Factories that run a 600 V busway along a wall or ceiling need to feed machines from it without splicing into it. They need a busway plug-in cable tap box: it hangs on the side of the busway and joins the three bars and ground to cables. It has no switch or fuse, and is fitted only with the busway dead, by one electrician, often on a ladder. Use is indoors and dry.

The busway is fixed:
- Its side rail is 175 mm high, with top and bottom edges folded back 21 mm and hollow behind.
- The plug-in opening is 200 x 120 mm and starts 24 mm under the rail's top.
- Three bars, 6.35 mm thick, begin 10 mm behind the rail's face at 25.4 mm pitch, the middle one 85 mm under the rail's top. Each is bare at one place only; the middle bar's is 67 mm nearer the cable end.
- The ground bar's lower edge is 34.5 mm under the rail's top and 2 mm in front of its face.
- Below the rail, 50 mm down and 100 mm inward are free.

It is a middle-priced product. The maker is a switchgear shop with sheet-metal and moulding presses. Its press brake cannot close deep channels, and large enclosure dies are not affordable.

| Need | Target |
|---|---|
| Volume | 1,500 a year |
| Rating | 225 A, 600 V, 60 Hz; terminals at most 50 K over the room |
| Fault | 10 kA for 3 cycles |
| Air gap between phases | 25 mm or more |
| Ground makes first | by 3 mm or more |
| Phase cables | 6 AWG to 300 kcmil, 250 mm of room before the terminals |
| Ground cable | 6 AWG to 2/0 |
| Conduit | 2 1/2 inch; hangs 100 N on the box |
| Size | 550 long, 280 high, 270 mm out from the rail |
| Mass | 14 kg at most |
| Push to plug in | 350 N at most |
| Rail height error | 2 mm either way |

**Design reasoning**

## What the rail, the bars and the cables ask

Three load cases shape the box.

- **Plugging in.** Each bar is gripped by four contact fingers. At about 60 N a finger and a friction of 0.3, sliding takes 12 x 60 x 0.3 = 216 N.
- **Hanging.** The box weighs about 11 kg, or 109 N, and the conduit adds 100 N at the cable end.
- **Tightening.** A 300 kcmil cable needs about 42 N m on its terminal screw. That torque must reach the steel without twisting the contacts.

The cable room sets the length. The bare places on the bars put the contacts at one end, and the cables come in from the other.

## Choices weighed

| Choice | Taken | Rejected, and why |
|---|---|---|
| Plugging in | Hang on the rail's top edge, swing home | Straight push: the electrician holds 109 N while pushing 216 N |
| Holding on | Screw, leaf spring and lever plate | Screw straight on the plate: 8 N m on M8 gives 8 / (0.2 x 0.008) = 5 kN, or 2.3 kN at the rail |
| Finger force | Copper leaf with a steel spring behind it | Copper alone: about 35 N at the same spread, and it relaxes when hot |
| Enclosure | Back and roof in one, separate floor | Back, roof and floor in one: the third long side strikes the brake's ram |

## Hang, swing, then clamp

Two 3 mm steel hooks stand on the rail's top edge, and their tongues drop behind its fold. The box is hung on tilted and swung down. The middle bar lies 85 mm below the pivot and the box's lower edge 212 mm, so the hand feels 216 x 85 / 212 = 87 N of sliding friction. Wedging the jaws open adds to that. A pressed stop and the window's lower rim, both 5 mm proud, meet the rail's face.

The clamp sits under the rail, 156 mm from the cable end. Its plate is a lever. The heel bears under a fixed shelf, the screw lifts it 32 mm from the heel, and the far end meets the rail 68 mm from the heel. A bowed leaf, 88 x 60 x 1.5 mm, lies between screw and plate. Its rate is 48EI/L³ = 245 N/mm. The plate has 4.5 mm of sprung travel at the rail, which is 2.1 mm at the screw. That gives 245 x 2.1 x 0.47 = 240 N at most on a true rail; I carry 220 N as the estimate. The screw's head then seats on its nut, so a heavy hand adds nothing at the rail. Two barbs rise behind the lower fold and stop the box from swinging out. The shelf sits low enough for the lowered barbs to swing in under a rail 2 mm too high.

The price is that clamp and conduit both pull down outside the hooks' span, so the jaw end wants to rise. Without counting the box's weight, the lift is (100 x 241 + 220 x 85) / 239 = 180 N, and about 210 N at the strongest clamping. A 45 degree lip on the window catches under the opening's top edge and takes it. The slope lets the lip swing in, and the end hook's tongue keeps it from riding out again.

## Jaws that keep their grip when hot

Each jaw is two leaves of CuCr1Zr, 34 x 2.5 mm, slit into two fingers. They rest 3.6 mm apart, so the bar spreads each by 1.4 mm. Four fingers give 4 x 16 x 2.5 = 160 mm², or 1.4 A/mm². The spring steel behind keeps up the force and closes the jaw when the box comes off.

The jaws follow the bare places on the bars: two in one column, 50.8 mm apart, and the middle one 67 mm to the side. A 30 x 5 mm copper strap carries each pole back and turns up or down to its lug. One strap has a longer foot, which separates the two lower lugs.

The straps are trapped between a moulded base and a retainer with 0.3 mm of play, so each jaw can find its bar. The retainer's rails keep the lugs from turning, and its skirts pass the 42 N m on to the base.

Two cuts in the steel help to keep the jaws clear of earth. A full flange on the end panel would stand 18 mm from them, less than the phases keep from each other and less than the 25.4 mm to earth that North American 600 V panelboards keep. Beside the jaws it is cut back 10 mm, to 18 + 10 = 28 mm less about 1 mm of play in the screw holes and poles. An unbroken lip on the window would pass the upper jaw at about 23 mm. It is notched to 16 mm past the jaw on each side, which leaves √(23² + 16²) = 28 mm, less the same play. The lower jaw's backing spring still comes within √(24² + 6²) = 24.7 mm of the lower edge of the busway's opening, so its tip must be shortened before release. The 22 mm of lip left at the end may have to take the whole 210 N of lift. On the 45 degree slope, friction aside, the rail's edge also pushes it outward with 210 N, and both act about 6 mm from the bend: 210 x (6 + 6) / (22 x 1.5² / 6) = 305 MPa at the surface, where S235 yields at 235 MPa. Yielding through its whole thickness, the lip carries 235 x 22 x 1.5² / 4 = 2,900 N mm against 210 x 12 = 2,520 N mm. At the clamp's upper limit on a high rail, 245 x 3.0 x 0.47 = 345 N, the lift nears 225 N and asks 2,700 N mm, which leaves under a tenth. So the lip may take a set, and that it won't fold isn't shown, though the 74 mm of lip on the jaw's other side then bears too. Its end must be stiffened.

## Ground first

The ground tongue slopes 30 degrees, along the swing, and is pressed down 1.9 mm by the ground bar. A loop of the same strip inside the box is its spring. The tongue is 16 x 2 = 32 mm². A 10 kA fault for 0.05 s needs about √(10,000² x 0.05) / 140 = 16 mm².

## Pieces and how they are made

| Piece | Material | Process and what it asks |
|---|---|---|
| Body, floor, two ends, cover | S235, 1.5 mm | Turret punch, brake, powder coat; all but the cover are spot welded. One bend radius, notched corners |
| Middle hook | S235, 3 mm | Stamped; its two locating dimples want a die |
| End hook, clamp bracket and plate, base brackets | S235, 3 mm | Laser and bend; 3 mm inside radius |
| Clamp spring | Spring steel, 1.5 mm | Cut and bent to a 6 mm radius |
| Clamp screw | 23MnB4 | Turned from hexagon bar, zinc plated, end peened |
| Jaw leaves, backing springs | CuCr1Zr, silvered; spring steel, zinc flake | Progressive die: 9,000 of each a year |
| Straps | Copper ETP, tinned | Cut, bent and drilled bar |
| Lugs | 6061-T6, tinned | Sawn extrusion, drilled and tapped |
| Set screws | 6061-T6, tinned | Turned |
| Ground contact | CuCr1Zr, 2 mm, tinned | Laser and bend |
| Base, retainer | BMC | Compression moulded; 1 degree draft, no undercuts |
| Liner | Vulcanised fibre, 0.8 mm | Die cut |

Bolts, conical washers, clinch nuts, the weld nut, channel nuts and mould-in inserts are bought. The cover's screws have serrated flanges that bite through the paint and earth it.

## Putting it together

1. Press in the clinch nuts. Weld hooks, brackets, floor and ends to the body, mask the earth points and coat.
2. Hook the clamp plate on its shelf, slide in the spring, fit the screw and peen its end. Nothing can then fall off.
3. Glue in the liner and bolt in the ground contact and its lug.
4. Bolt leaves and springs to each strap on the bench.
5. Lay channel nuts and poles in the base and screw on the retainer. Tighten the lug bolts with the jaws on a gauge of the bars.
6. Fix the insulator with four M6 screws in 7.5 mm holes, which let the jaws be set to the hooks. Fit the cover.

## Check against the brief

| Target | Verdict |
|---|---|
| 1,500 a year | Met by the processes chosen; not costed |
| 225 A, 50 K rise | To be tested. The strap carries 1.9 A/mm² beside its M6 holes |
| 10 kA for 3 cycles | To be tested; the forces may lift the fingers. The ground tongue's 70 N must first be set against the repulsion at the current's peak, and raised if it falls short |
| 25 mm between phases | Met: the jaws in one column are about 30 mm apart at rest, and 30 - 2 x 1.4 = 27 mm when spread. The two lower lugs are about 26 mm apart in a straight line, but the retainer's barrier between them is as high as the lugs, so the way through air is longer. The middle pole's strap ends 21 mm from the lowest lug, but the retainer's plate and skirt lie between |
| Ground leads by 3 mm | To be tested; estimated 4 mm |
| Phase cables, 250 mm of room | Met: 19 mm bore, screw closes to 1 mm, 315 mm from the nearest lug to the end wall |
| Ground cable | Met: 13 mm bore, screw closes to 1 mm |
| Conduit and 100 N | 76 mm knockout fits; the lip's end must be stiffened, then lip and hooks tested under load and the end checked for a lasting set |
| Size | Met: 488 long, 250 high, 242 mm from the rail's face to the cover's screw heads. Below the rail the clamp takes 42 of the free 50 mm down and 78 of the 100 mm inward |
| 14 kg | Met: 11.1 kg |
| 350 N push | To be tested; 87 N of sliding plus wedging |
| Rail 2 mm off | To be tested. With the shelf 2 mm higher, the lowered barbs would clear a true rail by only about 1 mm and catch on one 2 mm too high as the box swings. Where it sits, they clear the true rail by 1 + 2 = 3 mm and the high one by 3 - 2 = 1 mm, for 2 x 0.47 = 0.9 mm more screw travel. The clamp itself keeps 2.5 to 6.5 mm of sprung travel and grips either way, with about 120 to 310 N. The 1 mm gap must be checked on welded boxes, and so must the barbs' hold on a rail 2 mm too low, where they rise only about 1.8 mm behind the fold |

Other weak spots:
- The ground loop works close to its proof stress at its largest travel, so the strip is bought with its proof stress certified for each batch.
- One corner of the retainer's frame sees an estimated 41 MPa when a lug is tightened. BMC breaks in tension at about 30 to 50 MPa, so that corner must be thickened.
- There is no interlock and no gasket. Safety rests on isolating the busway, and the box belongs in dry rooms.

design.py (build123d, millimetres) builds the pieces and their assembly, and ends with product, the parts list, where each made piece names the folder of its shop programs. Its other words: bodies: what moves as one, the first standing still; joins: how the copies of a body hold; joints: a tree, each at 0 in the pose drawn; after: joints that move first; stops: copies that meet at the end of a range; followers: pushed along until they touch; order: each copy with the way it comes from, and how far; show: about six seconds of the product at work; stands: false if it is held, hung or bolted down; mounted: what a wall, door or bench holds; comes_out: pulls right out; part_of: the larger machine; carries: the load of its use; yearly: how many are made in a year; spec: the ratings, loads, sizes and flows of such a product; tools: tool points with their payload. Part 1 of 2:

FILE: design.py
"""Plug-in busway cable tap box: three poles, 225 A, 600 V."""
from collections import namedtuple
from math import atan2, cos, degrees, radians, sin, tan

from build123d import *


# Box. The back wall faces the busway at y = 0; heights count from the body's underside.
LENGTH, DEPTH, HEIGHT = 480, 230, 242
T = 1.5  # sheet of the box, and its inside bend radius
LAP = 20  # flanges
WINDOW_X, WINDOW_LOW, WINDOW_TOP, WINDOW_R = 300, 63, 191, 15
LIP_Z, LIP_L, LIP_SLOPE, RIM_Z, RELIEF = 192, 12, 45, 65, 3
LIP_NOTCH, FLANGE_CUT = 66, 10  # they keep the jaws more than 25.4 from earth
STOP_AT, STOP_W, STOP_L, STOP_R, STOP_H = (219, 41), 8, 16, 3, 5
COVER_GAP, COVER_LIP = 2.5, 12
COVER_SCREW_IN, COVER_SCREW_PITCH = 11, 200
KNOCKOUT_D, KNOCKOUT_H, KNOCKOUT_CUT, KNOCKOUT_TIE = 76, 1, 0.1, 4  # for 2 1/2 inch trade size conduit
DRIVER_WAY = 16  # straight way to the insulator's screws
LINER_W, LINER_H, LINER_T, LINER_SHIFT = 130, 195, 0.8, 20
LIFT = COVER_GAP + T  # the cover's lip stands on the floor
END_W, END_H = DEPTH - T, HEIGHT - 3 * T
END_Y, END_Z = T + END_W / 2, 2 * T + END_H / 2

# The busway, which is its maker's own. The side rail's face lies on the pressed stop, and its edges are folded back.
# The box is hung on at 30 degrees and swung home. The phase bars begin at y = -15, the ground bar at y = -3 and z = 177.5
SIDE_RAIL, RAIL_FOLD = 175, 21

# Hooks and clamp
PLATE = 3  # their sheet, and its inside bend radius
HOOK_X, HOOK_Z, HOOK_BAND, HOOK_OUT, HOOK_DROP = 241.5, 212, 25, 29, 14
MID_FACE, MID_WING, MID_WING_ANGLE, MID_NECK, MID_FLARE, MID_FLARE_ANGLE = 26, 12, 60, 5, 10, 30
PAD_W, PAD_DROP = 30, 9
DIMPLES, DIMPLE_D, DIMPLE_H = [(17, 0), (17, 16)], 6, 1
END_FACE, END_WING, END_WING_ANGLE, END_PAD = 20, 15, 72, 32
CLAMP_X, CLAMP_Z, CLAMP_W, CLAMP_OUT, CLAMP_CORNER = 156, 30, 88, 77, 9
CLAMP_Y, CLAMP_WALL_GAP, NICK_D, NICK_PITCH = -38, 2, 4, 27
BARB_W, BARB_L, BARB_ANGLE = 5, 19, 15
STIRRUP_ANGLE, STIRRUP_SLOT, STIRRUP_BAR, STIRRUP_PLAY = 135, 52, 7, 0.05  # the bar lies under the shelf
SHELF_Z, SHELF_OUT, SHELF_TONGUE, SHELF_LEG, SHELF_R, SHELF_PLAY = 19, 70, 8, 18, 3, 0.4  # low, so that the barbs clear a rail 2 too high
BOW_W, BOW_T, BOW_FLAT, BOW_RISE = 60, 1.5, 24, 4  # the clamp's leaf spring, 245 N/mm
CLAMP_SPRING = 4.5  # sprung travel past the rail's edge: 220 N, and 120 to 310 N on a rail that is 2 off
CLAMP_D, CLAMP_PITCH, CLAMP_AF, CLAMP_HEAD = 8, 1.25, 13, 5.5
NECK_D, NECK_L, SHOULDER_D = 6.2, 2.5, 7
SPIGOT_D, SPIGOT_PLAY, BOW_HOLE, SPIGOT_HOLE, PEEN_D, PEEN_H = 4.5, 1.6, 5.6, 7, 8, 1.8
CLAMP_LOOSE = 0.4  # the screw is turned back until its shoulder is so far off the lowered spring
WELD_NUT_AF, WELD_NUT_H, WELD_NUT_HOLE, WELD_NUT_COLLAR = 14, 6.5, 10.5, 0.9  # DIN 929 M8

# Jaws, for busway bars 6.35 thick. Places on the insulator count from the middle of the right-hand pair.
JAW_X, JAW_Z, BAR_PITCH, JAW_STAGGER = 425, 127, 25.4, 67
JAW_W, LEAF_T, LEAF_R, SLIT_W, SLIT_END = 34, 2.5, 5, 2, 42
ROOT_Y, ROOT_L, ROOT_BOLTS = 46, 34, (9, 25)
KNEE, KNEE_RISE, PINCH, PINCH_DROP, FLARE, FLARE_ANGLE = 46, 2, 68, 0.9, 9, 30
SPRING_T, SPRING_R, SPRING_CROWN, SPRING_RISE, SPRING_TIP = 2, 12, 32, 3.4, 45
SPRING_FREE = 2  # the crown is bent so many degrees further than it sits; a finger presses the bar with about 60 N
STRAP_W, STRAP_T, STRAP_REACH, TOE = 30, 5, 44, 5  # the toe reaches past the lug, under the retainer
SHORT_FOOT, LONG_FOOT = 34, 59  # from the jaw's level to its lug
POLES = [(0, BAR_PITCH, 1, SHORT_FOOT), (-JAW_STAGGER, 0, -1, SHORT_FOOT), (0, -BAR_PITCH, -1, LONG_FOOT)]  # x, z, foot up or down, foot

# Lugs: 6 AWG to 300 kcmil on M8 studs for the phases, 6 AWG to 2/0 on an M6 stud for ground
Lug = namedtuple("Lug", "width tang tang_t barrel height bore bore_at screw pitch screw_l nose key socket stud_hole")
PHASE = Lug(28, 26, 7, 28, 46, 19, 17.5, 18, 1.5, 32, 5, 10, 12, 8.4)
GROUND = Lug(21, 22, 5, 20, 32, 13, 12.5, 12, 1.25, 22, 3, 6, 9, 6.4)
NOSE_GAP, CHIP_ROOM, SCREW_CHAMFER = 1, 2, 1  # a set screw closes to less than one strand of 6 AWG

# Insulator
BASE_Y, BASE_T, DRAFT, CORNER_R = 40, 5, 1, 5
BASE_LEFT, BASE_RIGHT, BASE_EAR, BASE_LOW, BASE_TOP = -94, 25, 45, -107, 83
EAR_LOW, EAR_TOP = -48, 40
SLOT_W, SLOT_H, RIB_T, RIB_H = 35, 21, 3, 8
UPRIGHT_RIBS = [(-91, -92, 18), (-45, -48, 52), (-38, -10, 52), (-31, -48, 52)]  # x, from z, to z
LEVEL_RIBS = [(12, -91, -45), (0, -91, -86), (-12, -91, -45), (-24, -91, -45), (-37, -91, -45), (-47, -91, -45),
              (21, -54, -45), (30, -54, -45)]  # z, from x, to x
POCKET_W, POCKET_IN, POCKET_OUT, NUT_ROOM, WALL = 36, 14, 19, 15.5, 5
LUG_NUT, NUT_PLAY, NUT_RIB, NUT_RIB_PITCH = (35, 20, 6), 0.7, 4, 15  # channel nut
TOWER_H = ROOT_Y + STRAP_REACH - BASE_Y
FLOAT = 0.3  # play of each pole, so that its jaw finds the bar
LEG_L, LEG_D, LEG_EAR = TOWER_H + STRAP_T + FLOAT - BASE_T, 14, 22
LEGS = [(-70, 29), (32, 50), (32, -58), (-86, -99)]
LEG_SCREW, LEG_HOLE = 5, 6
INSERT_D, INSERT_L, INSERT_THREAD, INSERT_WAIST, INSERT_GROOVE = 7, 14, 12.5, 6.2, 2
RETAINER_PLATE = [(-53, 28, -110, 85), (-96, -53, -110, 40), (-120, -96, -65, -6)]  # from x, to x, from z, to z
RETAINER_T, RAIL_H, CABLE_WAY, LUG_SINK, LUG_CORNER, GUSSET_X = 5, 12, 25, 0.5, 3, 22
OUTER_RAIL = 5  # the rail at the plate's edge is thicker by this
SKIRT_H, SKIRT_OUT, SKIRT_IN = 13, 4, 0.6  # from the tower's root; its draft leaves 0.3 of play
BARRIER_LEFT, BARRIER_X, BARRIER_Z, BARRIER_H = -116, -34, -59, 41
BRACKET_W, BRACKET_H, BRACKET_NECK, BRACKET_HOLE, FOOT_W, FOOT_L = 126, 54, 18, 40, 96, 24
MOUNT_X, MOUNT_PITCH, MOUNT_HOLE = -15, 100, 7.5  # oversize, to set the jaws to the hooks
MOUNTS = [(MOUNT_X + side * MOUNT_PITCH / 2, z - JAW_Z) for z in (2 * T + BRACKET_HOLE, HEIGHT - T - BRACKET_HOLE) for side in (-1, 1)]

# Ground contact
GROUND_X, GROUND_BOLT_Z, GROUND_SCREW_Z, TONGUE_Z = 323, 229, 202, 180
CONTACT_T, CONTACT_EDGE, CONTACT_EAR, CONTACT_NECK = 2, 9.5, 8, 12
TONGUE_W, TONGUE_L, TONGUE_SLOPE, TONGUE_TIP, TONGUE_TIP_ANGLE = 16, 13, 30, 5, 55
LOOP_L, LOOP_H, KEY_H, KEY_PLAY = 36, 8, 4.5, 0.4
LOOP_W, TAPER_FROM, TAPER_TO = 30, 6, 30

# Fasteners
CLEAR = {6: 6.6, 8: 9}
HEXAGON = {5: (8, 3.5, 4.7), 6: (10, 4, 5.2), 8: (13, 5.3, 6.8)}  # across flats, head, nut
CLINCH = {5: (6.4, 8.7, 2), 6: (8.7, 11, 4)}  # shank, body, height
CONICAL = {6: (6.4, 14, 1.5), 8: (8.4, 18, 2)}  # DIN 6796, pressed flat
FLAT_WASHER, LOCK_WASHER = (6.4, 12, 1.6), (6.1, 11.8, 1.6)  # the lock washer's split is left out
CLAMP_WASHER = (8.1, 14.8, 2)

# The clamp plate is a lever: its heel bears under the shelf, the screw's shoulder lifts it, its far end meets the rail
STIRRUP_L = (CLAMP_Z - SHELF_Z + STIRRUP_PLAY - PLATE * (1 - cos(radians(STIRRUP_ANGLE)))) / sin(radians(STIRRUP_ANGLE))
HEEL_Y = -CLAMP_OUT - PLATE * sin(radians(STIRRUP_ANGLE)) - STIRRUP_L * cos(radians(STIRRUP_ANGLE))
SHOULDER_Z, SCREW_ARM = CLAMP_Z - PLATE - BOW_RISE - BOW_T, CLAMP_Y - SHOULDER_D / 2 - HEEL_Y
TILT_UP = degrees(atan2(HOOK_Z - SIDE_RAIL - CLAMP_Z + CLAMP_SPRING, -STOP_H - HEEL_Y))
TILT_DOWN = degrees(atan2(SHOULDER_Z - SHELF_Z, CLAMP_Y + BOW_W / 2 - HEEL_Y))
CLAMP_UP, CLAMP_DOWN = round(SCREW_ARM * tan(radians(TILT_UP)), 1), round(SCREW_ARM * tan(radians(TILT_DOWN)) + CLAMP_LOOSE, 1)
CLAMP_SHANK = SHOULDER_Z - SHELF_Z + PLATE + WELD_NUT_H + CLAMP_UP + CLAMP_WASHER[2]
SPIGOT_L = CLAMP_Z - SHOULDER_Z + SPIGOT_PLAY

UP = (Align.CENTER, Align.CENTER, Align.MIN)
DOWN = (Align.CENTER, Align.CENTER, Align.MAX)


def step(point, length, angle):
    return point[0] + length * cos(radians(angle)), point[1] + length * sin(radians(angle))


def at_y(y):
    """Sketch plane in x and z; it faces the busway."""
    return Plane.XZ.offset(-y)


def span(x0, x1, y0, y1, r=0):
    """Rectangle between two pairs of sides."""
    with BuildSketch() as sketch:
        with Locations(((x0 + x1) / 2, (y0 + y1) / 2)):
            Rectangle(abs(x1 - x0), abs(y1 - y0))
        if r:
            fillet(sketch.vertices(), r)
    return sketch.sketch


def bent(path, t, r):
    """Section of bent sheet about its middle line, with inside radius r."""
    with BuildSketch() as sketch:
        with BuildLine():
            FilletPolyline(*path, radius=r + t / 2)
        trace(line_width=t)
    return sketch.sketch


def pan(width, height, lip):
    """Sheet on z = 0 with four flanges folded up and notched corners."""
    with BuildPart() as part:
        for plane, across, along in ((Plane.XZ, width, height), (Plane.YZ, height, width)):
            side = (across - T) / 2
            with BuildSketch(plane):
                add(bent([(-side, lip), (-side, T / 2), (side, T / 2), (side, lip)], T, T))
            extrude(amount=along / 2 - 2 * T, both=True)
    return part.part


def make_body():
    # Back and roof. A full U would strike the brake's ram, so the floor laps on a flange
    mid, lip_x = T / 2, WINDOW_X + WINDOW_R + RELIEF
    with BuildPart() as part:
        with BuildSketch(Plane.YZ):
            add(bent([(LAP, mid), (mid, mid), (mid, HEIGHT - mid), (DEPTH - mid, HEIGHT - mid), (DEPTH - mid, HEIGHT - LAP)], T, T))
        extrude(amount=LENGTH)
        with BuildSketch(at_y(DEPTH)):  # room for the end panels' flanges
            add([span(x, x + LAP + 1, 0, HEIGHT) for x in (0, LENGTH - LAP - 1)])
        extrude(amount=2 * T, mode=Mode.SUBTRACT)
        with BuildSketch(at_y(T)):  # window, reliefs for its lip and rim, holes
            add(span(WINDOW_X, LENGTH + WINDOW_R, WINDOW_LOW, WINDOW_TOP, WINDOW_R))
            add(span(lip_x - RELIEF, LENGTH, WINDOW_LOW - RELIEF, WINDOW_TOP + RELIEF))
            with Locations((GROUND_X, GROUND_BOLT_Z)):
                Circle(CLEAR[8] / 2)
            with Locations((GROUND_X, GROUND_SCREW_Z), *[(HOOK_X + x, HOOK_Z + z) for x, z in DIMPLES]):
                Circle(CLEAR[6] / 2)
        extrude(amount=T, mode=Mode.SUBTRACT)
        # The sloping lip swings under the top edge of the busway's opening. Backed by the end hook's tongue, it holds the jaw end down
        with BuildSketch(Plane.YZ.offset(lip_x)):
            add(bent([(mid, WINDOW_TOP + RELIEF), (mid, LIP_Z), step((mid, LIP_Z), LIP_L, 180 + LIP_SLOPE)], T, T))
            add(bent([(mid, WINDOW_LOW - RELIEF), (mid, RIM_Z), (-STOP_H, RIM_Z)], T, T))  # the rim bears on the rail
        extrude(amount=LENGTH - lip_x)
        with BuildSketch(at_y(T)):  # notch in the lip above the upper jaw
            add(span(JAW_X - LIP_NOTCH / 2, JAW_X + LIP_NOTCH / 2, WINDOW_TOP - LIP_L, WINDOW_TOP + RELIEF))
        extrude(amount=T + LIP_L, mode=Mode.SUBTRACT)
        for y, mode in ((0, Mode.ADD), (T, Mode.SUBTRACT)):  # pressed stop that bears on the rail
            with BuildSketch(at_y(y)):
                with Locations(STOP_AT):
                    RectangleRounded(STOP_W + 2 * STOP_H, STOP_L + 2 * STOP_H, STOP_R + STOP_H)
            extrude(amount=STOP_H, taper=45, mode=mode)
    return part.part


def make_floor():
    with BuildPart() as part:
        with BuildSketch(Plane.YZ):
            add(bent([(3 * T, T / 2), (DEPTH - T / 2, T / 2), (DEPTH - T / 2, LAP)], T, T))
        extrude(amount=LENGTH)
        with BuildSketch(at_y(DEPTH)):  # room for the end panels' flanges
            add([span(x, x + LAP + 1, 0, LAP) for x in (0, LENGTH - LAP - 1)])
        extrude(amount=2 * T, mode=Mode.SUBTRACT)
    return part.part


def end_panel():
    with BuildPart() as part:
        add(pan(END_W, END_H, LAP))
        with BuildSketch(Plane.YZ.offset(END_W / 2)):  # for the cover's clinch nuts
            with Locations((0, COVER_SCREW_IN)), GridLocations(COVER_SCREW_PITCH, 0, 2, 1):
                Circle(CLINCH[5][0] / 2)
        extrude(amount=-T, mode=Mode.SUBTRACT)
    return part.part


def make_jaw_end():
    with BuildPart() as part:
        add(end_panel())
        with BuildSketch(Plane.YZ.offset(END_W / 2)):  # notches in line with the insulator's screws
            with Locations(*[(END_Z - JAW_Z - z, LAP) for _, z in MOUNTS[1::2]]):
                Circle(DRIVER_WAY / 2)
        extrude(amount=-T, mode=Mode.SUBTRACT)
        with BuildSketch(Plane.YZ.offset(-END_W / 2)):  # the flange is cut back beside the jaws
            add(span(END_Z - WINDOW_TOP, END_Z - WINDOW_LOW, LAP - FLANGE_CUT, LAP))
        extrude(amount=T, mode=Mode.SUBTRACT)
    return part.part


def make_entry_end():
    with BuildPart() as part:
        add(end_panel())
        Cylinder(KNOCKOUT_D / 2, T + KNOCKOUT_H, align=UP)
        Cylinder(KNOCKOUT_D / 2, KNOCKOUT_H, align=UP, mode=Mode.SUBTRACT)
        with BuildSketch():  # the knockout is sheared through but for two ties
            Circle(KNOCKOUT_D / 2)
            Circle(KNOCKOUT_D / 2 - KNOCKOUT_CUT, mode=Mode.SUBTRACT)
            Rectangle(2 * KNOCKOUT_D, KNOCKOUT_TIE, mode=Mode.SUBTRACT)
        extrude(amount=T + KNOCKOUT_H, mode=Mode.SUBTRACT)
    return part.part


def make_cover():
    with BuildPart() as part:
        add(pan(LENGTH + 2 * LIFT, HEIGHT + 2 * LIFT, COVER_LIP))
        with Locations((0, END_Z - HEIGHT / 2)), GridLocations(LENGTH - 2 * COVER_SCREW_IN, COVER_SCREW_PITCH, 2, 2):
            Hole(CLEAR[6] / 2)  # oversize for M5, as the box is welded
    return part.part


def make_liner():
    with BuildPart() as part:
        with BuildSketch():
            RectangleRounded(LINER_W, LINER_H, CORNER_R)
        extrude(amount=LINER_T)
    return part.part


def make_middle_hook():
    face = PLATE / 2 - HOOK_OUT
    wing, neck = (-MID_FACE, face), (face, -MID_NECK)
    with BuildPart() as part:
        with BuildSketch():  # pad, web, face and wing
            add(bent([(PAD_W, -PLATE / 2), (0, -PLATE / 2), (0, face), wing, step(wing, MID_WING, 180 - MID_WING_ANGLE)], PLATE, PLATE))
        extrude(amount=HOOK_BAND)
        chamfer(part.edges().filter_by(Plane.XY).sort_by(Axis.X)[:2], 2 * PLATE)
        with BuildSketch(at_y(0)):
            add(span(1.5 * PLATE, PAD_W, -PAD_DROP, 0))
        extrude(amount=PLATE)
        fillet(part.edges().filter_by(Axis.Y).group_by(Axis.X)[-1], PLATE)
        with BuildSketch(Plane.YZ.offset(-1.5 * PLATE)):  # flared tongue that drops behind the rail's fold
            add(bent([(face, 0), neck, step(neck, MID_FLARE, 270 - MID_FLARE_ANGLE)], PLATE, PLATE))
        extrude(amount=2.5 * PLATE - MID_FACE)
        fillet(part.edges().filter_by(Plane.YZ).sort_by(Axis.Z)[:2], PLATE / 2)
        for y, mode in ((0, Mode.ADD), (-PLATE, Mode.SUBTRACT)):  # dimples that locate it for welding
            with BuildSketch(at_y(y)):
                with Locations(*DIMPLES):
                    Circle(DIMPLE_D / 2)
            extrude(amount=-DIMPLE_H, mode=mode)
    return part.part


def make_end_hook():
    face = PLATE / 2 - HOOK_OUT
    wing = (-END_FACE, face)
    with BuildPart() as part:
        with BuildSketch():  # web, face and wing
            add(bent([(PLATE / 2, END_PAD), (PLATE / 2, face), wing, step(wing, END_WING, 180 - END_WING_ANGLE)], PLATE, PLATE))
        extrude(amount=HOOK_BAND)
        with BuildSketch(at_y(PLATE - HOOK_OUT)) as tongue:  # relieved under the web's bend
            add(span(1.5 * PLATE - END_FACE, PLATE, -HOOK_DROP, 0))
            add(span(-PLATE, PLATE, -RELIEF, 0), mode=Mode.SUBTRACT)
            fillet(tongue.vertices().group_by(Axis.Y)[0], PLATE / 2)
        extrude(amount=PLATE)
    return part.part


def make_clamp_bracket():
    tongue = STIRRUP_SLOT / 2 - SHELF_PLAY
    with BuildPart() as part:
        with BuildSketch(Plane.YZ):  # the leg under the shelf is welded to the wall
            add(bent([(-PLATE / 2, -SHELF_LEG), (-PLATE / 2, -PLATE / 2), (-SHELF_OUT, -PLATE / 2)], PLATE, PLATE))
        extrude(amount=CLAMP_W / 2, both=True)
        fillet(part.edges().filter_by(Axis.Z).group_by(Axis.Y)[0], SHELF_R)
        with BuildSketch():  # tongue for the plate's stirrup
            add(span(-tongue, tongue, -SHELF_OUT - SHELF_TONGUE, CLAMP_Y, SHELF_R))
        extrude(amount=-PLATE)
        with Locations((0, CLAMP_Y)):
            Hole(WELD_NUT_HOLE / 2)
    return part.part


def make_clamp_plate():
    edge, nose, mid = CLAMP_W / 2, -CLAMP_OUT - CLAMP_Y, -PLATE / 2
    fold = -STOP_H - RAIL_FOLD - CLAMP_Y
    root = (fold - BARB_L, mid)
    with BuildPart() as part:
        # The stirrup is bent back under the shelf, whose tongue lies in its slot
        for half, length, mode in ((edge - CLAMP_CORNER, STIRRUP_L + STIRRUP_BAR, Mode.ADD), (STIRRUP_SLOT / 2, STIRRUP_L, Mode.SUBTRACT)):
            with BuildSketch(Plane.YZ):
                with BuildLine():
                    knee = JernArc((nose, mid), (-1, 0), 1.5 * PLATE, STIRRUP_ANGLE)
                    PolarLine(knee @ 1, length, direction=knee % 1)
                trace(line_width=PLATE)
            extrude(amount=half, both=True, mode=mode)
        with BuildSketch() as plan:
            add(span(-edge, edge, nose, -CLAMP_WALL_GAP - CLAMP_Y))
            chamfer(plan.vertices().group_by(Axis.Y)[0], CLAMP_CORNER)
            add([span(side * (edge - BARB_W - RELIEF), side * edge, root[0] - RELIEF, fold + RELIEF) for side in (-1, 1)], mode=Mode.SUBTRACT)
            with Locations((0, -CLAMP_WALL_GAP - CLAMP_Y)), GridLocations(NICK_PITCH, 0, 2, 1):
                Circle(NICK_D / 2, mode=Mode.SUBTRACT)
        extrude(amount=-PLATE)
        with BuildSketch(Plane.YZ.offset(-edge), Plane.YZ.offset(edge - BARB_W)):  # barbs that rise behind the rail's lower fold
            add(bent([(root[0] - RELIEF, mid), root, step(root, BARB_L, BARB_ANGLE)], PLATE, PLATE))
        extrude(amount=BARB_W)
        Hole(SPIGOT_HOLE / 2)
    return part.part


def make_clamp_spring():
    # Drawn free. The screw's shoulder bears on its middle, its ends on the plate; it flattens once the plate meets the rail
    end, flat, mid = CLAMP_W / 2, BOW_FLAT / 2, BOW_T / 2
    with BuildPart() as part:
        with BuildSketch(Plane.XZ):
            add(bent([(-end, mid + BOW_RISE), (-flat, mid), (flat, mid), (end, mid + BOW_RISE)], BOW_T, 4 * BOW_T))
        extrude(amount=BOW_W / 2, both=True)
        Hole(BOW_HOLE / 2)
    return part.part


def make_clamp_screw(tail=None):
    """The shoulder that lifts the spring is at z = 0. With a tail it is the screw before peening."""
    with BuildPart() as part:
        with BuildSketch(Plane.XY.offset(-CLAMP_SHANK)):  # head
            RegularPolygon(CLAMP_AF / 2, 6, major_radius=False)
        extrude(amount=-CLAMP_HEAD)
        Cylinder(NECK_D / 2, CLAMP_SHANK, align=DOWN)
        Cylinder(CLAMP_D / 2, CLAMP_SHANK - NECK_L, align=DOWN)
        chamfer(part.edges().sort_by(Axis.Z)[-1], (CLAMP_D - SHOULDER_D) / 2)
        Cylinder(SPIGOT_D / 2, SPIGOT_L + (tail or 0), align=UP)
        if not tail:
            with Locations((0, 0, SPIGOT_L)):
                Cylinder(PEEN_D / 2, PEEN_H, align=UP)
            fillet(part.edges().sort_by(Axis.Z)[-1], 1.5)
    return part.part


def make_base_bracket():
    with BuildPart() as part:
        with BuildSketch(Plane.YZ):
            add(bent([(-PLATE / 2, BRACKET_H), (-PLATE / 2, PLATE / 2), (FOOT_L, PLATE / 2)], PLATE, PLATE))
        extrude(amount=FOOT_W / 2, both=True)
        with BuildSketch(at_y(0)):
            add(span(-BRACKET_W / 2, BRACKET_W / 2, BRACKET_NECK, BRACKET_H, CORNER_R))
        extrude(amount=PLATE)
        with BuildSketch(at_y(0)):
            with Locations((0, BRACKET_HOLE)), GridLocations(MOUNT_PITCH, 0, 2, 1):
                Circle(CLINCH[6][0] / 2)
        extrude(amount=PLATE, mode=Mode.SUBTRACT)
    return part.part


def make_jaw_leaf():
    # Drawn at rest and rigid; the bar spreads it 1.4 at the pinch
    root = (STRAP_T + LEAF_T) / 2
    pinch = (-PINCH, root - PINCH_DROP)
    with BuildPart() as part:
        with BuildSketch(Plane.YZ):
            add(bent([(ROOT_L, root), (0, root), (-KNEE, root + KNEE_RISE), pinch, step(pinch, FLARE, 180 - FLARE_ANGLE)], LEAF_T, LEAF_R))
        extrude(amount=JAW_W / 2, both=True)
        with BuildSketch():  # slit between the fingers, bolt holes
            with Locations((0, -SLIT_END - PINCH / 2)):
                SlotOverall(PINCH, SLIT_W, rotation=90)
            with Locations(*[(0, y) for y in ROOT_BOLTS]):
                Circle(CLEAR[6] / 2)
        extrude(amount=SLOT_H, mode=Mode.SUBTRACT)
    return part.part


def make_backing_spring():
    root = STRAP_T / 2 + LEAF_T + SPRING_T / 2
    tip = (-SPRING_TIP, root + KNEE_RISE * SPRING_TIP / KNEE)  # bears on the leaf's knee
    with BuildPart() as part:
        with BuildSketch(Plane.YZ):
            add(bent([(ROOT_L, root), (0, root), (-SPRING_CROWN, root + SPRING_RISE), tip], SPRING_T, SPRING_R))
        extrude(amount=JAW_W / 2, both=True)
        with Locations(*[(0, y) for y in ROOT_BOLTS]):
            Hole(CLEAR[6] / 2)
    return part.part


def strap(foot):
    knee = STRAP_REACH + STRAP_T / 2
    with BuildPart() as part:
        with BuildSketch(Plane.YZ):
            add(bent([(0, 0), (knee, 0), (knee, foot + PHASE.width / 2 + TOE)], STRAP_T, STRAP_T))
        extrude(amount=STRAP_W / 2, both=True)
        with Locations(*[(0, y) for y in ROOT_BOLTS]):
            Hole(CLEAR[6] / 2)
        with BuildSketch(at_y(STRAP_REACH)):
            with Locations((0, foot)):
                Circle(CLEAR[8] / 2)
        extrude(amount=-STRAP_T, mode=Mode.SUBTRACT)
    return part.part


def make_short_strap():
    return strap(SHORT_FOOT)


def make_long_strap():
    return strap(LONG_FOOT)


def lug_section(size):
    """The extrusion, about the stud hole."""
    right, left = size.tang / 2, -size.tang / 2 - size.barrel
    with BuildSketch() as sketch:
        Polygon((left, 0), (right, 0), (right, size.tang_t), (-right, size.tang_t), (-right, size.height), (left, size.height), align=None)
        fillet(sketch.vertices(), 1.5)
    return sketch.sketch


def screw_x(size):
    return -(size.tang + size.barrel) / 2


def tap_end(size):
    """The thread runs past the bore's middle, so that the screw's nose reaches the floor."""
    return size.bore_at - size.bore / 2 + size.nose


def lug(size):
    with BuildPart() as part:
        extrude(lug_section(size), amount=size.width / 2, both=True)
        with Locations(Plane.YZ), Locations((size.bore_at, 0)):
            Hole(size.bore / 2)
        with Locations(Plane.XZ):
            Hole(size.stud_hole / 2)
        with BuildSketch(at_y(size.height)):
            with Locations((screw_x(size), 0)):
                Circle(size.screw / 2)
        extrude(amount=size.height - tap_end(size), mode=Mode.SUBTRACT)
    return part.part


def make_phase_lug():
    return lug(PHASE)


def make_ground_lug():
    return lug(GROUND)


def set_screw(size):
    floor = size.screw_l - size.socket - CHIP_ROOM
    with BuildPart() as part:
        Cylinder(size.screw / 2, size.screw_l, align=UP)
        chamfer(part.edges().sort_by(Axis.Z)[0], size.nose)
        chamfer(part.edges().sort_by(Axis.Z)[-1], SCREW_CHAMFER)
        with BuildSketch(Plane.XY.offset(size.screw_l)):
            RegularPolygon(size.key / 2, 6, major_radius=False)
        extrude(amount=-size.socket, mode=Mode.SUBTRACT)
        with Locations((0, 0, floor)):  # pilot hole of the socket
            Cylinder(size.key / 2, CHIP_ROOM, align=UP, mode=Mode.SUBTRACT)
            Cone(0, size.key / 2, size.key / 2 / tan(radians(59)), align=DOWN, mode=Mode.SUBTRACT)
    return part.part


def make_phase_set_screw():
    return set_screw(PHASE)


def make_ground_set_screw():
    return set_screw(GROUND)


def make_ground_contact():
    mid, half, stud = CONTACT_T / 2, TONGUE_W / 2, GROUND_SCREW_Z - TONGUE_Z
    key = -GROUND.tang / 2 - GROUND.barrel - KEY_PLAY - mid
    left, crest = key + 3 * mid, step((-T, 0), TONGUE_L, 180 + TONGUE_SLOPE)
    with BuildPart() as part:
        # The tongue slopes along the swing, so it wipes the ground bar before any jaw makes and stays clear of the rail.
        # A loop inside the box is its spring: the bar presses it down 1.9, with about 70 N
        with BuildSketch(Plane.YZ.offset(-half)):
            add(bent([(mid, CONTACT_NECK), (mid, LOOP_H), (LOOP_L, LOOP_H), (LOOP_L, 0), (-T, 0), crest,
                      step(crest, TONGUE_TIP, 180 + TONGUE_TIP_ANGLE)], CONTACT_T, CONTACT_T))
        extrude(amount=LOOP_W)
        with BuildSketch():  # the loop is widest at its turn, where it bends most, and tapers to the tongue
            Polygon((half, -LOOP_L), (LOOP_W - half, -LOOP_L), (LOOP_W - half, TAPER_TO), (half, TAPER_FROM), align=None)
        extrude(amount=LOOP_L, both=True, mode=Mode.SUBTRACT)
        fillet(part.edges().filter_by(Plane.YZ).sort_by(Axis.Y)[:2], 3)
        with BuildSketch(at_y(CONTACT_T)) as plate:  # plate under the lug, with an ear in the window's corner
            add(span(left, GROUND.tang / 2, CONTACT_NECK, GROUND_BOLT_Z - TONGUE_Z + CONTACT_EDGE))
            add(span(left, -half - RELIEF, -CONTACT_EAR, CONTACT_NECK))
            fillet([v for v in plate.vertices() if abs(v.Y - CONTACT_NECK) > 1], CONTACT_T)
            for z, thread in ((GROUND_BOLT_Z, 8), (GROUND_SCREW_Z, 6)):
                with Locations((0, z - TONGUE_Z)):
                    Circle(CLEAR[thread] / 2, mode=Mode.SUBTRACT)
        extrude(amount=CONTACT_T)
        with BuildSketch(Plane.XY.offset(stud)):  # flange that keeps the lug from turning
            add(bent([(-half - RELIEF, mid), (key, mid), (key, CONTACT_T + KEY_H)], CONTACT_T, CONTACT_T))
        extrude(amount=GROUND.width / 2, both=True)
    return part.part


def tower(way, foot, grow=0):
    """Outline of a pole's tower about its jaw."""
    wall = WALL + grow
    return span(-POCKET_W / 2 - wall, POCKET_W / 2 + wall, -way * (POCKET_IN + wall), way * (foot + NUT_ROOM + wall), wall)


def make_jaw_base():
    half = POCKET_W / 2
    jaws = [(x, z) for x, z, _, _ in POLES]
    with BuildPart() as part:
        with BuildSketch(at_y(0)) as plate:
            add(span(BASE_LEFT, BASE_EAR, BASE_LOW, BASE_TOP))
            add(span(BASE_RIGHT, BASE_EAR, EAR_LOW, EAR_TOP), mode=Mode.SUBTRACT)
            fillet(plate.vertices(), CORNER_R)
        extrude(amount=-BASE_T, taper=DRAFT)
        ribs = [span(x - RIB_T / 2, x + RIB_T / 2, z0, z1, 1) for x, z0, z1 in UPRIGHT_RIBS]
        ribs += [span(x0, x1, z - RIB_T / 2, z + RIB_T / 2, 1) for z, x0, x1 in LEVEL_RIBS]
        for rib in ribs:  # they lengthen the leakage paths
            extrude(at_y(0) * rib, amount=RIB_H, taper=DRAFT)
        with BuildSketch(at_y(0)):  # collars round the jaws
            with Locations(*jaws):
                RectangleRounded(SLOT_W + 2 * RIB_T, SLOT_H + 2 * RIB_T, RIB_T)
        extrude(amount=RIB_H, taper=DRAFT)
        for x, z, way, foot in POLES:  # a tower with pockets for the jaw's root and the lug's nut
            seat = at_y(BASE_T) * Pos(x, z)
            extrude(seat * tower(way, foot), amount=BASE_T - TOWER_H, taper=DRAFT)
            rib_in, rib_out, near = (NUT_RIB_PITCH - NUT_RIB) / 2, (NUT_RIB_PITCH + NUT_RIB) / 2, foot - LUG_NUT[1] / 2
            pockets = [(x0, x1, near, foot + NUT_ROOM) for x0, x1 in ((-half, -rib_out), (-rib_in, rib_in), (rib_out, half))]
            if foot == LONG_FOOT:
                pockets.append((-half, half, POCKET_OUT + WALL, near - WALL))
            for x0, x1, z0, z1 in [(-half, half, -POCKET_IN, POCKET_OUT), *pockets]:
                extrude(seat * span(x0, x1, way * z0, way * z1, 1.5), amount=BASE_T - TOWER_H, taper=-DRAFT, mode=Mode.SUBTRACT)
            with BuildSketch(at_y(TOWER_H - LUG_NUT[2] - NUT_PLAY)):  # the nut lies on the ribs, where it can neither turn nor drop
                with Locations((x, z + way * foot)):
                    RectangleRounded(LUG_NUT[0] + 2 * NUT_PLAY, LUG_NUT[1] + NUT_PLAY, 1)
            extrude(amount=-LUG_NUT[2] - NUT_PLAY, taper=-DRAFT, mode=Mode.SUBTRACT)
        for depth in (RIB_H, -BASE_T):
            with BuildSketch(at_y(0)):
                with Locations(*jaws):
                    RectangleRounded(SLOT_W, SLOT_H, 1)
            extrude(amount=depth, taper=-DRAFT, mode=Mode.SUBTRACT)
        with BuildSketch(at_y(0)):
            with Locations(*MOUNTS):
                Circle(MOUNT_HOLE / 2)
            with Locations(*LEGS):
                Circle(LEG_HOLE / 2)
        extrude(amount=-BASE_T, mode=Mode.SUBTRACT)
    return part.part


def lug_room(x, z, grow=0):
    """Outline round a phase lug; its round corners lie beyond the lug's ends."""
    end, key = PHASE.tang / 2 + LUG_CORNER + grow, PHASE.width / 2 + FLOAT + grow
    return span(x - PHASE.barrel - end, x + end, z - key, z + key, LUG_CORNER)


def lug_pocket(x, z):
    with BuildPart() as part:
        with BuildSketch(at_y(-LUG_SINK)):
            add(lug_room(x, z))
        extrude(amount=-LUG_SINK - RETAINER_T - RAIL_H, taper=-DRAFT)
    return part.part


def make_jaw_retainer():
    half = RETAINER_T / 2
    with BuildPart() as part:
        with BuildSketch(at_y(0)) as plate:
            add([span(*sides) for sides in RETAINER_PLATE])
            add([span(BASE_RIGHT, BASE_EAR, z - LEG_EAR / 2, z + LEG_EAR / 2) for _, z in LEGS[1:3]])
            fillet(plate.vertices(), CORNER_R)
        extrude(amount=-RETAINER_T, taper=DRAFT)
        with BuildSketch(at_y(RETAINER_T)) as barrier:  # phase barrier
            add(span(BARRIER_LEFT, BARRIER_X + half, BARRIER_Z - half, BARRIER_Z + half))
            add(span(BARRIER_X - half, BARRIER_X + half, BARRIER_Z, EAR_TOP - RETAINER_T))
            fillet(barrier.vertices(), 1.5)
        extrude(amount=-BARRIER_H, taper=DRAFT)
        for x, z, way, foot in POLES:
            # A skirt round each tower hands the lug's tightening torque on to the base
            seat = at_y(0) * Pos(x, z)
            extrude(seat * tower(way, foot, SKIRT_OUT), amount=SKIRT_H, taper=DRAFT)
            extrude(seat * tower(way, foot, -SKIRT_IN), amount=SKIRT_H, taper=-DRAFT, mode=Mode.SUBTRACT)
            # The lug stands between rails that keep it from turning; a gusseted floor under its barrel ties them to the skirt
            z += way * foot
            rails = lug_room(x, z, RETAINER_T) + lug_room(x, z + way * OUTER_RAIL, RETAINER_T)
            extrude(at_y(RETAINER_T) * rails, amount=-RAIL_H, taper=DRAFT)
            with BuildSketch(at_y(0)):
                add(rails)
                with Locations((x, z)):
                    RectangleRounded(2 * GUSSET_X, CABLE_WAY, RETAINER_T, mode=Mode.SUBTRACT)
                split(bisect_by=Plane.YZ.offset(x - STRAP_W / 2 - 1), keep=Keep.BOTTOM)
            extrude(amount=RETAINER_T, taper=DRAFT)
            with BuildSketch(Plane.YZ.offset(x)):  # the cable's way
                with Locations((RETAINER_T + LUG_SINK + CABLE_WAY / 2, z)):
                    Circle(CABLE_WAY / 2)
            extrude(amount=rails.bounding_box().min.X - x, mode=Mode.SUBTRACT)
            add(lug_pocket(x, z), mode=Mode.SUBTRACT)
        with BuildSketch(at_y(0)):
            with Locations(MOUNTS[0]):
                Circle(DRIVER_WAY / 2)
        extrude(amount=-RETAINER_T, taper=-DRAFT, mode=Mode.SUBTRACT)
        with BuildSketch(at_y(0)):
            with Locations(*LEGS):
                Circle(LEG_D / 2)
        extrude(amount=LEG_L, taper=DRAFT)
        add([place * make_insert(tapped=False) for place in INSERTS], mode=Mode.SUBTRACT)
    return part.part


def make_insert(tapped=True):
    # Its knurl is left out
    with BuildPart() as part:
        Cylinder(INSERT_D / 2, INSERT_L, align=DOWN)
        with BuildSketch(Plane.XY.offset(-INSERT_L / 2)):
            Circle(INSERT_D / 2)
            Circle(INSERT_WAIST / 2, mode=Mode.SUBTRACT)
        extrude(amount=INSERT_GROOVE / 2, both=True, mode=Mode.SUBTRACT)
        if tapped:
            Hole(LEG_SCREW / 2, INSERT_THREAD)
    return part.part


def make_lug_nut():
    with BuildPart() as part:
        with BuildSketch():
            RectangleRounded(*LUG_NUT[:2], 2)
            Circle(8 / 2, mode=Mode.SUBTRACT)
        extrude(amount=LUG_NUT[2])
    return part.part


def make_weld_nut():
    with BuildPart() as part:
        add(make_nut(CLAMP_D, WELD_NUT_AF, WELD_NUT_H))
        Cylinder((WELD_NUT_HOLE - 0.1) / 2, WELD_NUT_COLLAR, align=DOWN)
        Hole(CLAMP_D / 2)
    return part.part


def make_hex_bolt(d, length):
    with BuildPart() as part:
        with BuildSketch():
            RegularPolygon(HEXAGON[d][0] / 2, 6, major_radius=False)
        extrude(amount=HEXAGON[d][1])
        Cylinder(d / 2, length, align=DOWN)
    return part.part


def make_flange_bolt(d=8, length=20, flange=18, rim=1.2, head=8.1):
    with BuildPart() as part:
        with BuildSketch():
            RegularPolygon(HEXAGON[d][0] / 2, 6, major_radius=False)
        extrude(amount=head)
        Cylinder(flange / 2, rim, align=UP)
        with Locations((0, 0, rim)):
            Cone(flange / 2, HEXAGON[d][0] / 2 - 0.5, rim, align=UP)
        Cylinder(d / 2, length, align=DOWN)
    return part.part


def make_pan_screw(d, length, head_d, head_h):
    with BuildPart() as part:
        Cylinder(head_d / 2, head_h, align=UP)
        fillet(part.edges().sort_by(Axis.Z)[-1], head_h / 2)
        Cylinder(d / 2, length, align=DOWN)
        with BuildSketch(Plane.XY.offset(head_h)):
            Rectangle(d, d / 5)
            Rectangle(d / 5, d)
        extrude(amount=-head_h / 2, mode=Mode.SUBTRACT)
    return part.part


def make_cap_screw(d=6, length=16, head_d=10, key=5):
    with BuildPart() as part:
        Cylinder(head_d / 2, d, align=UP)
        Cylinder(d / 2, length, align=DOWN)
        with BuildSketch(Plane.XY.offset(d)):
            RegularPolygon(key / 2, 6, major_radius=False)
        extrude(amount=-0.55 * d, mode=Mode.SUBTRACT)
    return part.part


def make_nut(d, flats, height):
    with BuildPart() as part:
        with BuildSketch():
            RegularPolygon(flats / 2, 6, major_radius=False)
            Circle(d / 2, mode=Mode.SUBTRACT)
        extrude(amount=height)
    return part.part


def make_clinch_nut(d):
    shank, body, height = CLINCH[d]
    with BuildPart() as part:
        Cylinder(body / 2, height, align=UP)
        Cylinder(shank / 2, 0.9, align=DOWN)
        Hole(d / 2)
    return part.part


def make_washer(bore, outside, thickness):
    with BuildPart() as part:
        Cylinder(outside / 2, thickness, align=UP)
        Hole(bore / 2)
    return part.part


def screw_seat(size):
    """A set screw in its lug, backed out until only its nose is in the bore."""
    return Pos(screw_x(size), size.bore_at + size.bore / 2 - size.nose + 1, 0) * TO_COVER

# Places
TO_BUSWAY, TO_COVER, FLIP = Rot(90, 0, 0), Rot(-90, 0, 0), Rot(0, 180, 0)
BOX = Pos(0, 0, LIFT)
ENTRY_END = BOX * Plane((0, END_Y, END_Z), x_dir=(0, 1, 0), z_dir=(1, 0, 0)).location
JAW_END = BOX * Plane((LENGTH, END_Y, END_Z), x_dir=(0, 1, 0), z_dir=(-1, 0, 0)).location
COVER_SEATS = [BOX * Pos(x, DEPTH, END_Z + side * COVER_SCREW_PITCH / 2) for x in (COVER_SCREW_IN, LENGTH - COVER_SCREW_IN) for side in (-1, 1)]
CLAMP = BOX * Pos(CLAMP_X, CLAMP_Y, 0)
BASE = BOX * Pos(JAW_X, BASE_Y, JAW_Z)
JAWS = [BASE * Pos(x, ROOT_Y - BASE_Y, z) * Rot(0, 0 if way > 0 else 180, 0) for x, z, way, _ in POLES]
LUGS = [BASE * Pos(x, TOWER_H + STRAP_T, z + way * foot) for x, z, way, foot in POLES]
JAW_BOLTS = [jaw * Pos(0, y, 0) for jaw in JAWS for y in ROOT_BOLTS]
JAW_HALF = STRAP_T / 2 + LEAF_T + SPRING_T
RETAINER = BASE * Pos(0, BASE_T + LEG_L, 0)
INSERTS = [Pos(x, -LEG_L, z) * TO_BUSWAY for x, z in LEGS]
GROUND_LUG = BOX * Pos(GROUND_X, T + CONTACT_T, GROUND_SCREW_Z)
CONTACT_SEAT = BOX * Pos(GROUND_X, T + CONTACT_T, GROUND_BOLT_Z) * TO_COVER

if __name__ == "__main__":
    leaf, spring, short_strap, bracket = make_jaw_leaf(), make_backing_spring(), make_short_strap(), make_base_bracket()
    phase_lug, phase_set_screw = make_phase_lug(), make_phase_set_screw()
    nut = {d: make_nut(d, HEXAGON[d][0], HEXAGON[d][2]) for d in (6, 8)}
    conical = {d: make_washer(*sizes) for d, sizes in CONICAL.items()}
    clinch = {d: make_clinch_nut(d) for d in CLINCH}
    jaw_bolt, lug_bolt, base_screw = make_hex_bolt(6, 25), make_hex_bolt(8, 25), make_cap_screw()
    base_washer, lock_washer = make_washer(*FLAT_WASHER), make_washer(*LOCK_WASHER)
    cover_screw, retainer_screw = make_flange_bolt(5, 10, 11.8, 1, 5.4), make_pan_screw(LEG_SCREW, 16, 9.5, 3.7)
    insert, lug_nut = make_insert(), make_lug_nut()
    assembly = Compound(children=[
        BOX * make_body(),  # Body-1
        BOX * Pos(0, 0, T) * make_floor(),  # Floor-1
        ENTRY_END * make_entry_end(),  # Entry end-1
        JAW_END * make_jaw_end(),  # Jaw end-1
        JAW_END * Pos(LINER_SHIFT, 0, T) * make_liner(),  # Liner-1
        BOX * Pos(LENGTH / 2, DEPTH + T, HEIGHT / 2) * TO_BUSWAY * make_cover(),  # Cover-1
        *[seat * Pos(0, -T, 0) * TO_BUSWAY * clinch[5] for seat in COVER_SEATS],  # Cover nut
        *[seat * Pos(0, T, 0) * TO_COVER * cover_screw for seat in COVER_SEATS],  # Cover screw
        BOX * Pos(HOOK_X, 0, HOOK_Z) * make_middle_hook(),  # Middle hook-1
        BOX * Pos(LENGTH, 0, HOOK_Z) * make_end_hook(),  # End hook-1
        BOX * Pos(CLAMP_X, 0, SHELF_Z) * make_clamp_bracket(),  # Clamp bracket-1
        CLAMP * Pos(0, 0, SHELF_Z - PLATE) * FLIP * make_weld_nut(),  # Weld nut-1
        CLAMP * Pos(0, 0, CLAMP_Z) * make_clamp_plate(),  # Clamp plate-1
        CLAMP * Pos(0, 0, SHOULDER_Z) * make_clamp_spring(),  # Clamp spring-1
        CLAMP * Pos(0, 0, SHOULDER_Z) * make_clamp_screw(),  # Clamp screw-1
        BOX * Pos(JAW_X + MOUNT_X, BASE_Y, 2 * T) * bracket,  # Base bracket-1
        BOX * Pos(JAW_X + MOUNT_X, BASE_Y, HEIGHT - T) * FLIP * bracket,  # Base bracket-2
        *[BASE * Pos(x, -PLATE, z) * TO_BUSWAY * clinch[6] for x, z in MOUNTS],  # Bracket nut
        *[BASE * Pos(x, BASE_T, z) * TO_COVER * base_washer for x, z in MOUNTS],  # Base washer
        *[BASE * Pos(x, BASE_T + FLAT_WASHER[2], z) * TO_COVER * lock_washer for x, z in MOUNTS],  # Lock washer
        *[BASE * Pos(x, BASE_T + FLAT_WASHER[2] + LOCK_WASHER[2], z) * TO_COVER * base_screw for x, z in MOUNTS],  # Base screw
        BASE * make_jaw_base(),  # Jaw base-1
        RETAINER * make_jaw_retainer(),  # Jaw retainer-1
        *[RETAINER * place * insert for place in INSERTS],  # Retainer insert
        *[BASE * Pos(x, 0, z) * TO_BUSWAY * retainer_screw for x, z in LEGS],  # Retainer screw
        *[jaw * short_strap for jaw in JAWS[:2]],  # Short strap
        JAWS[2] * make_long_strap(),  # Long strap-1
        *[jaw * side * leaf for jaw in JAWS for side in (Pos(), FLIP)],  # Jaw leaf
        *[jaw * side * spring for jaw in JAWS for side in (Pos(), FLIP)],  # Backing spring
        *[place * FLIP * Pos(0, 0, JAW_HALF + CONICAL[6][2]) * jaw_bolt for place in JAW_BOLTS],  # Jaw bolt
        *[place * FLIP * Pos(0, 0, JAW_HALF) * conical[6] for place in JAW_BOLTS],  # Conical washer M6
        *[place * Pos(0, 0, JAW_HALF) * nut[6] for place in JAW_BOLTS],  # Nut M6
        *[place * phase_lug for place in LUGS],  # Phase lug
        *[place * screw_seat(PHASE) * phase_set_screw for place in LUGS],  # Phase set screw
        *[place * Pos(0, PHASE.tang_t + CONICAL[8][2], 0) * TO_COVER * lug_bolt for place in LUGS],  # Lug bolt
        *[place * Pos(0, PHASE.tang_t, 0) * TO_COVER * conical[8] for place in LUGS],  # Conical washer M8
        *[place * Pos(0, -STRAP_T, 0) * TO_BUSWAY * lug_nut for place in LUGS],  # Lug nut
        BOX * Pos(GROUND_X, T, TONGUE_Z) * make_ground_contact(),  # Ground contact-1
        GROUND_LUG * make_ground_lug(),  # Ground lug-1
        GROUND_LUG * screw_seat(GROUND) * make_ground_set_screw(),  # Ground set screw-1
        BOX * Pos(GROUND_X, 0, GROUND_BOLT_Z) * TO_BUSWAY * make_flange_bolt(),  # Ground bolt-1
        CONTACT_SEAT * conical[8],  # Conical washer M8-4
        CONTACT_SEAT * Pos(0, 0, CONICAL[8][2]) * nut[8],  # Nut M8-1
        BOX * Pos(GROUND_X, 0, GROUND_SCREW_Z) * TO_BUSWAY * make_pan_screw(6, 20, 12, 4.6),  # Contact screw-1
        GROUND_LUG * Pos(0, GROUND.tang_t, 0) * TO_COVER * conical[6],  # Conical washer M6-7
        GROUND_LUG * Pos(0, GROUND.tang_t + CONICAL[6][2], 0) * TO_COVER * nut[6],  # Nut M6-7
        CLAMP * Pos(0, 0, SHOULDER_Z - CLAMP_SHANK) * make_washer(*CLAMP_WASHER),  # Clamp washer-1
    ])


def made(folder, material, finish, **more):
    return {"folder": folder, "material": material, "finish": finish, **more}


def thread(male, d, pitch, start, end):
    return [{"male": male, "d": d, "pitch": pitch, "from": start, "to": end}]


def lug_thread(size):
    return thread(False, size.screw, size.pitch, [screw_x(size), size.height, 0], [screw_x(size), tap_end(size), 0])


def screw_thread(size):
    return thread(True, size.screw, size.pitch, [0, 0, size.nose], [0, 0, size.screw_l - SCREW_CHAMFER])


def copies(name, *numbers):
    return [f"{name}-{n}" for n in numbers]


def put(names, way, travel=40):
    return {"put": [names] if isinstance(names, str) else names, "from": way, "travel": travel}


def group(name, first, *steps):
    return {"group": name, "steps": [{"put": [first]}, *steps]}


def screw_joint(name, place, axis, pitch, back, forth, **more):
    return {"name": name, "type": "screw", "on": "box", "moves": name, "at": list(place.position), "axis": axis,
            "pitch": pitch, "range": [-360 * back / pitch, 360 * forth / pitch], **more}


def set_screw_joint(name, place, size):
    """From the floor of the bore until the thread leaves the lug."""
    seat = screw_seat(size).position.Y
    down, out = seat - (size.bore_at - size.bore / 2 + NOSE_GAP), size.height - size.nose - seat
    return screw_joint(name, place * screw_seat(size), REAR, size.pitch, down, out, comes_out=True)


def pole(n, strap_copy):
    """One phase is bolted together on the bench."""
    way, pair = POLES[n - 1][2], (2 * n - 1, 2 * n)
    under = [0, 0, -way]
    return group(f"pole {n}", strap_copy,
                 put(f"Jaw leaf-{pair[0]}", FRONT), put(f"Jaw leaf-{pair[1]}", under),
                 {"put": [f"Backing spring-{pair[0]}"], "path": [[0, 0, 8 * way], [0, -120, 0]]}, put(f"Backing spring-{pair[1]}", under),
                 put(copies("Conical washer M6", *pair), under), put(copies("Jaw bolt", *pair), under),
                 {"put": copies("Nut M6", *pair), "path": [[0, 0, 12 * way], [40, 0, 0]]})


FRONT, REAR, ABOVE, BELOW, LEFT, RIGHT = [0, -1, 0], [0, 1, 0], [0, 0, 1], [0, 0, -1], [-1, 0, 0], [1, 0, 0]
GREY, YELLOW_ZINC, FOUR = "#9ba19f paint", "#c9a45c zinc steel", (1, 2, 3, 4)
COVER_PITCH, COVER_AWAY, SCREWS_AWAY = 0.8, 60, 64  # the screws are free after 8 mm and are then lifted away
COVER_OFF = {f"cover screw {n}": 360 * SCREWS_AWAY / COVER_PITCH for n in FOUR}

product = {
    "name": "Busway plug-in tap box, 225 A, 600 V",
    "yearly": 1500,
    "part_of": "busway",
    "pieces": {
        "Body": made("body", "mild steel S235", GREY),
        "Floor": made("floor", "mild steel S235", GREY),
        "Entry end": made("entry_end", "mild steel S235", GREY),
        "Jaw end": made("jaw_end", "mild steel S235", GREY),
        "Cover": made("cover", "mild steel S235", GREY),
        "Liner": made("liner", "vulcanised fibre", "dark grey plastic"),
        "Middle hook": made("middle_hook", "mild steel S235", GREY),
        "End hook": made("end_hook", "mild steel S235", GREY),
        "Clamp bracket": made("clamp_bracket", "mild steel S235", GREY),
        "Clamp plate": made("clamp_plate", "mild steel S235", GREY),
        "Clamp spring": made("clamp_spring", "spring steel", "#85807a zinc steel"),
        "Clamp screw": made("clamp_screw", "bolt steel 23MnB4", "zinc steel", set=True,
                            threads=thread(True, CLAMP_D, CLAMP_PITCH, [0, 0, 0], [0, 0, NECK_L - CLAMP_SHANK])),
        "Base bracket": made("base_bracket", "mild steel S235", GREY),
        "Jaw base": made("jaw_base", "BMC", "#66656a plastic"),
        "Jaw retainer": made("jaw_retainer", "BMC", "#66656a plastic"),
        "Jaw leaf": made("jaw_leaf", "copper CuCr1Zr", "#bfa888 silver"),
        "Backing spring": made("backing_spring", "spring steel", "#85807a zinc steel"),
        "Short strap": made("short_strap", "copper ETP", "tin"),
        "Long strap": made("long_strap", "copper ETP", "tin"),
        "Phase lug": made("phase_lug", "aluminium 6061-T6", "tin", threads=lug_thread(PHASE)),
        "Ground lug": made("ground_lug", "aluminium 6061-T6", "tin", threads=lug_thread(GROUND)),
        "Phase set screw": made("phase_set_screw", "aluminium 6061-T6", "tin", threads=screw_thread(PHASE)),
        "Ground set screw": made("ground_set_screw", "aluminium 6061-T6", "tin", threads=screw_thread(GROUND)),
        "Ground contact": made("ground_contact", "copper CuCr1Zr", "tin"),
        "Cover nut": {"bought": "CLINCH M5"},
        # The teeth under the cover screws' flanges bite through the coat and earth the cover
        "Cover screw": {"bought": "serrated hex flange bolt M5 x 10, class 8.8, zinc plated, DIN 6921", "material": "steel, class 8.8",
                        "finish": "zinc steel", "grams": 4.2, "threads": thread(True, 5, COVER_PITCH, [0, 0, -1.6], [0, 0, -10])},
        "Bracket nut": {"bought": "CLINCH M6"},
        "Base washer": {"bought": "ISO7089 M6"},
        "Base screw": {"bought": "ISO4762 M6x16", "finish": "zinc steel"},
        "Lock washer": {"bought": "spring lock washer M6, DIN 127 B, 6.1 x 11.8 x 1.6", "material": "zinc steel", "finish": "zinc steel", "grams": 0.9},
        "Clamp washer": {"bought": "spring lock washer M8, DIN 127 B, 8.1 x 14.8 x 2", "material": "zinc steel", "finish": "zinc steel", "grams": 1.6},
        "Retainer screw": {"bought": "ISO7045 M5x16", "finish": YELLOW_ZINC},
        "Retainer insert": {"bought": "mould-in insert M5, closed end, knurled, 7 x 14", "material": "brass", "finish": "brass", "grams": 2.4,
                            "threads": thread(False, LEG_SCREW, 0.8, [0, 0, 0], [0, 0, -INSERT_THREAD])},
        "Lug nut": {"bought": "plain channel nut M8, 35 x 20 x 6, zinc plated", "material": "steel", "finish": "zinc steel", "grams": 30,
                    "threads": thread(False, 8, 1.25, [0, 0, 0], [0, 0, LUG_NUT[2]])},
        "Jaw bolt": {"bought": "ISO4017 M6x25"},
        "Lug bolt": {"bought": "ISO4017 M8x25"},
        "Nut M6": {"bought": "ISO4032 M6"},
        "Nut M8": {"bought": "ISO4032 M8"},
        "Contact screw": {"bought": "ISO7045 M6x20", "finish": YELLOW_ZINC},
        "Ground bolt": {"bought": "hex flange bolt M8 x 20, class 8.8, zinc plated, DIN 6921", "material": "steel, class 8.8", "finish": YELLOW_ZINC,
                        "grams": 17, "threads": thread(True, 8, 1.25, [0, 0, -2.5], [0, 0, -20])},
        "Weld nut": {"bought": "hexagon weld nut M8, DIN 929", "material": "mild steel", "finish": GREY, "grams": 6,
                     "threads": thread(False, CLAMP_D, CLAMP_PITCH, [0, 0, 0], [0, 0, WELD_NUT_H])},
        "Conical washer M6": {"bought": "conical washer M6, DIN 6796", "material": "spring steel", "finish": "zinc steel", "grams": 1.4},
        "Conical washer M8": {"bought": "conical washer M8, DIN 6796", "material": "spring steel", "finish": "zinc steel", "grams": 3.1},
    },
    # The clamp's lock washer is captive on its screw, and lies loose until the head seats on it
    "bodies": {
        "box": ["Body-1"], "clamp screw": ["Clamp screw-1", "Clamp washer-1"], "clamp plate": ["Clamp plate-1", "Clamp spring-1"],
        "cover": ["Cover-1"], "ground screw": ["Ground set screw-1"],
        **{f"lug screw {n}": [f"Phase set screw-{n}"] for n in (1, 2, 3)},
        **{f"cover screw {n}": [f"Cover screw-{n}"] for n in FOUR},
    },
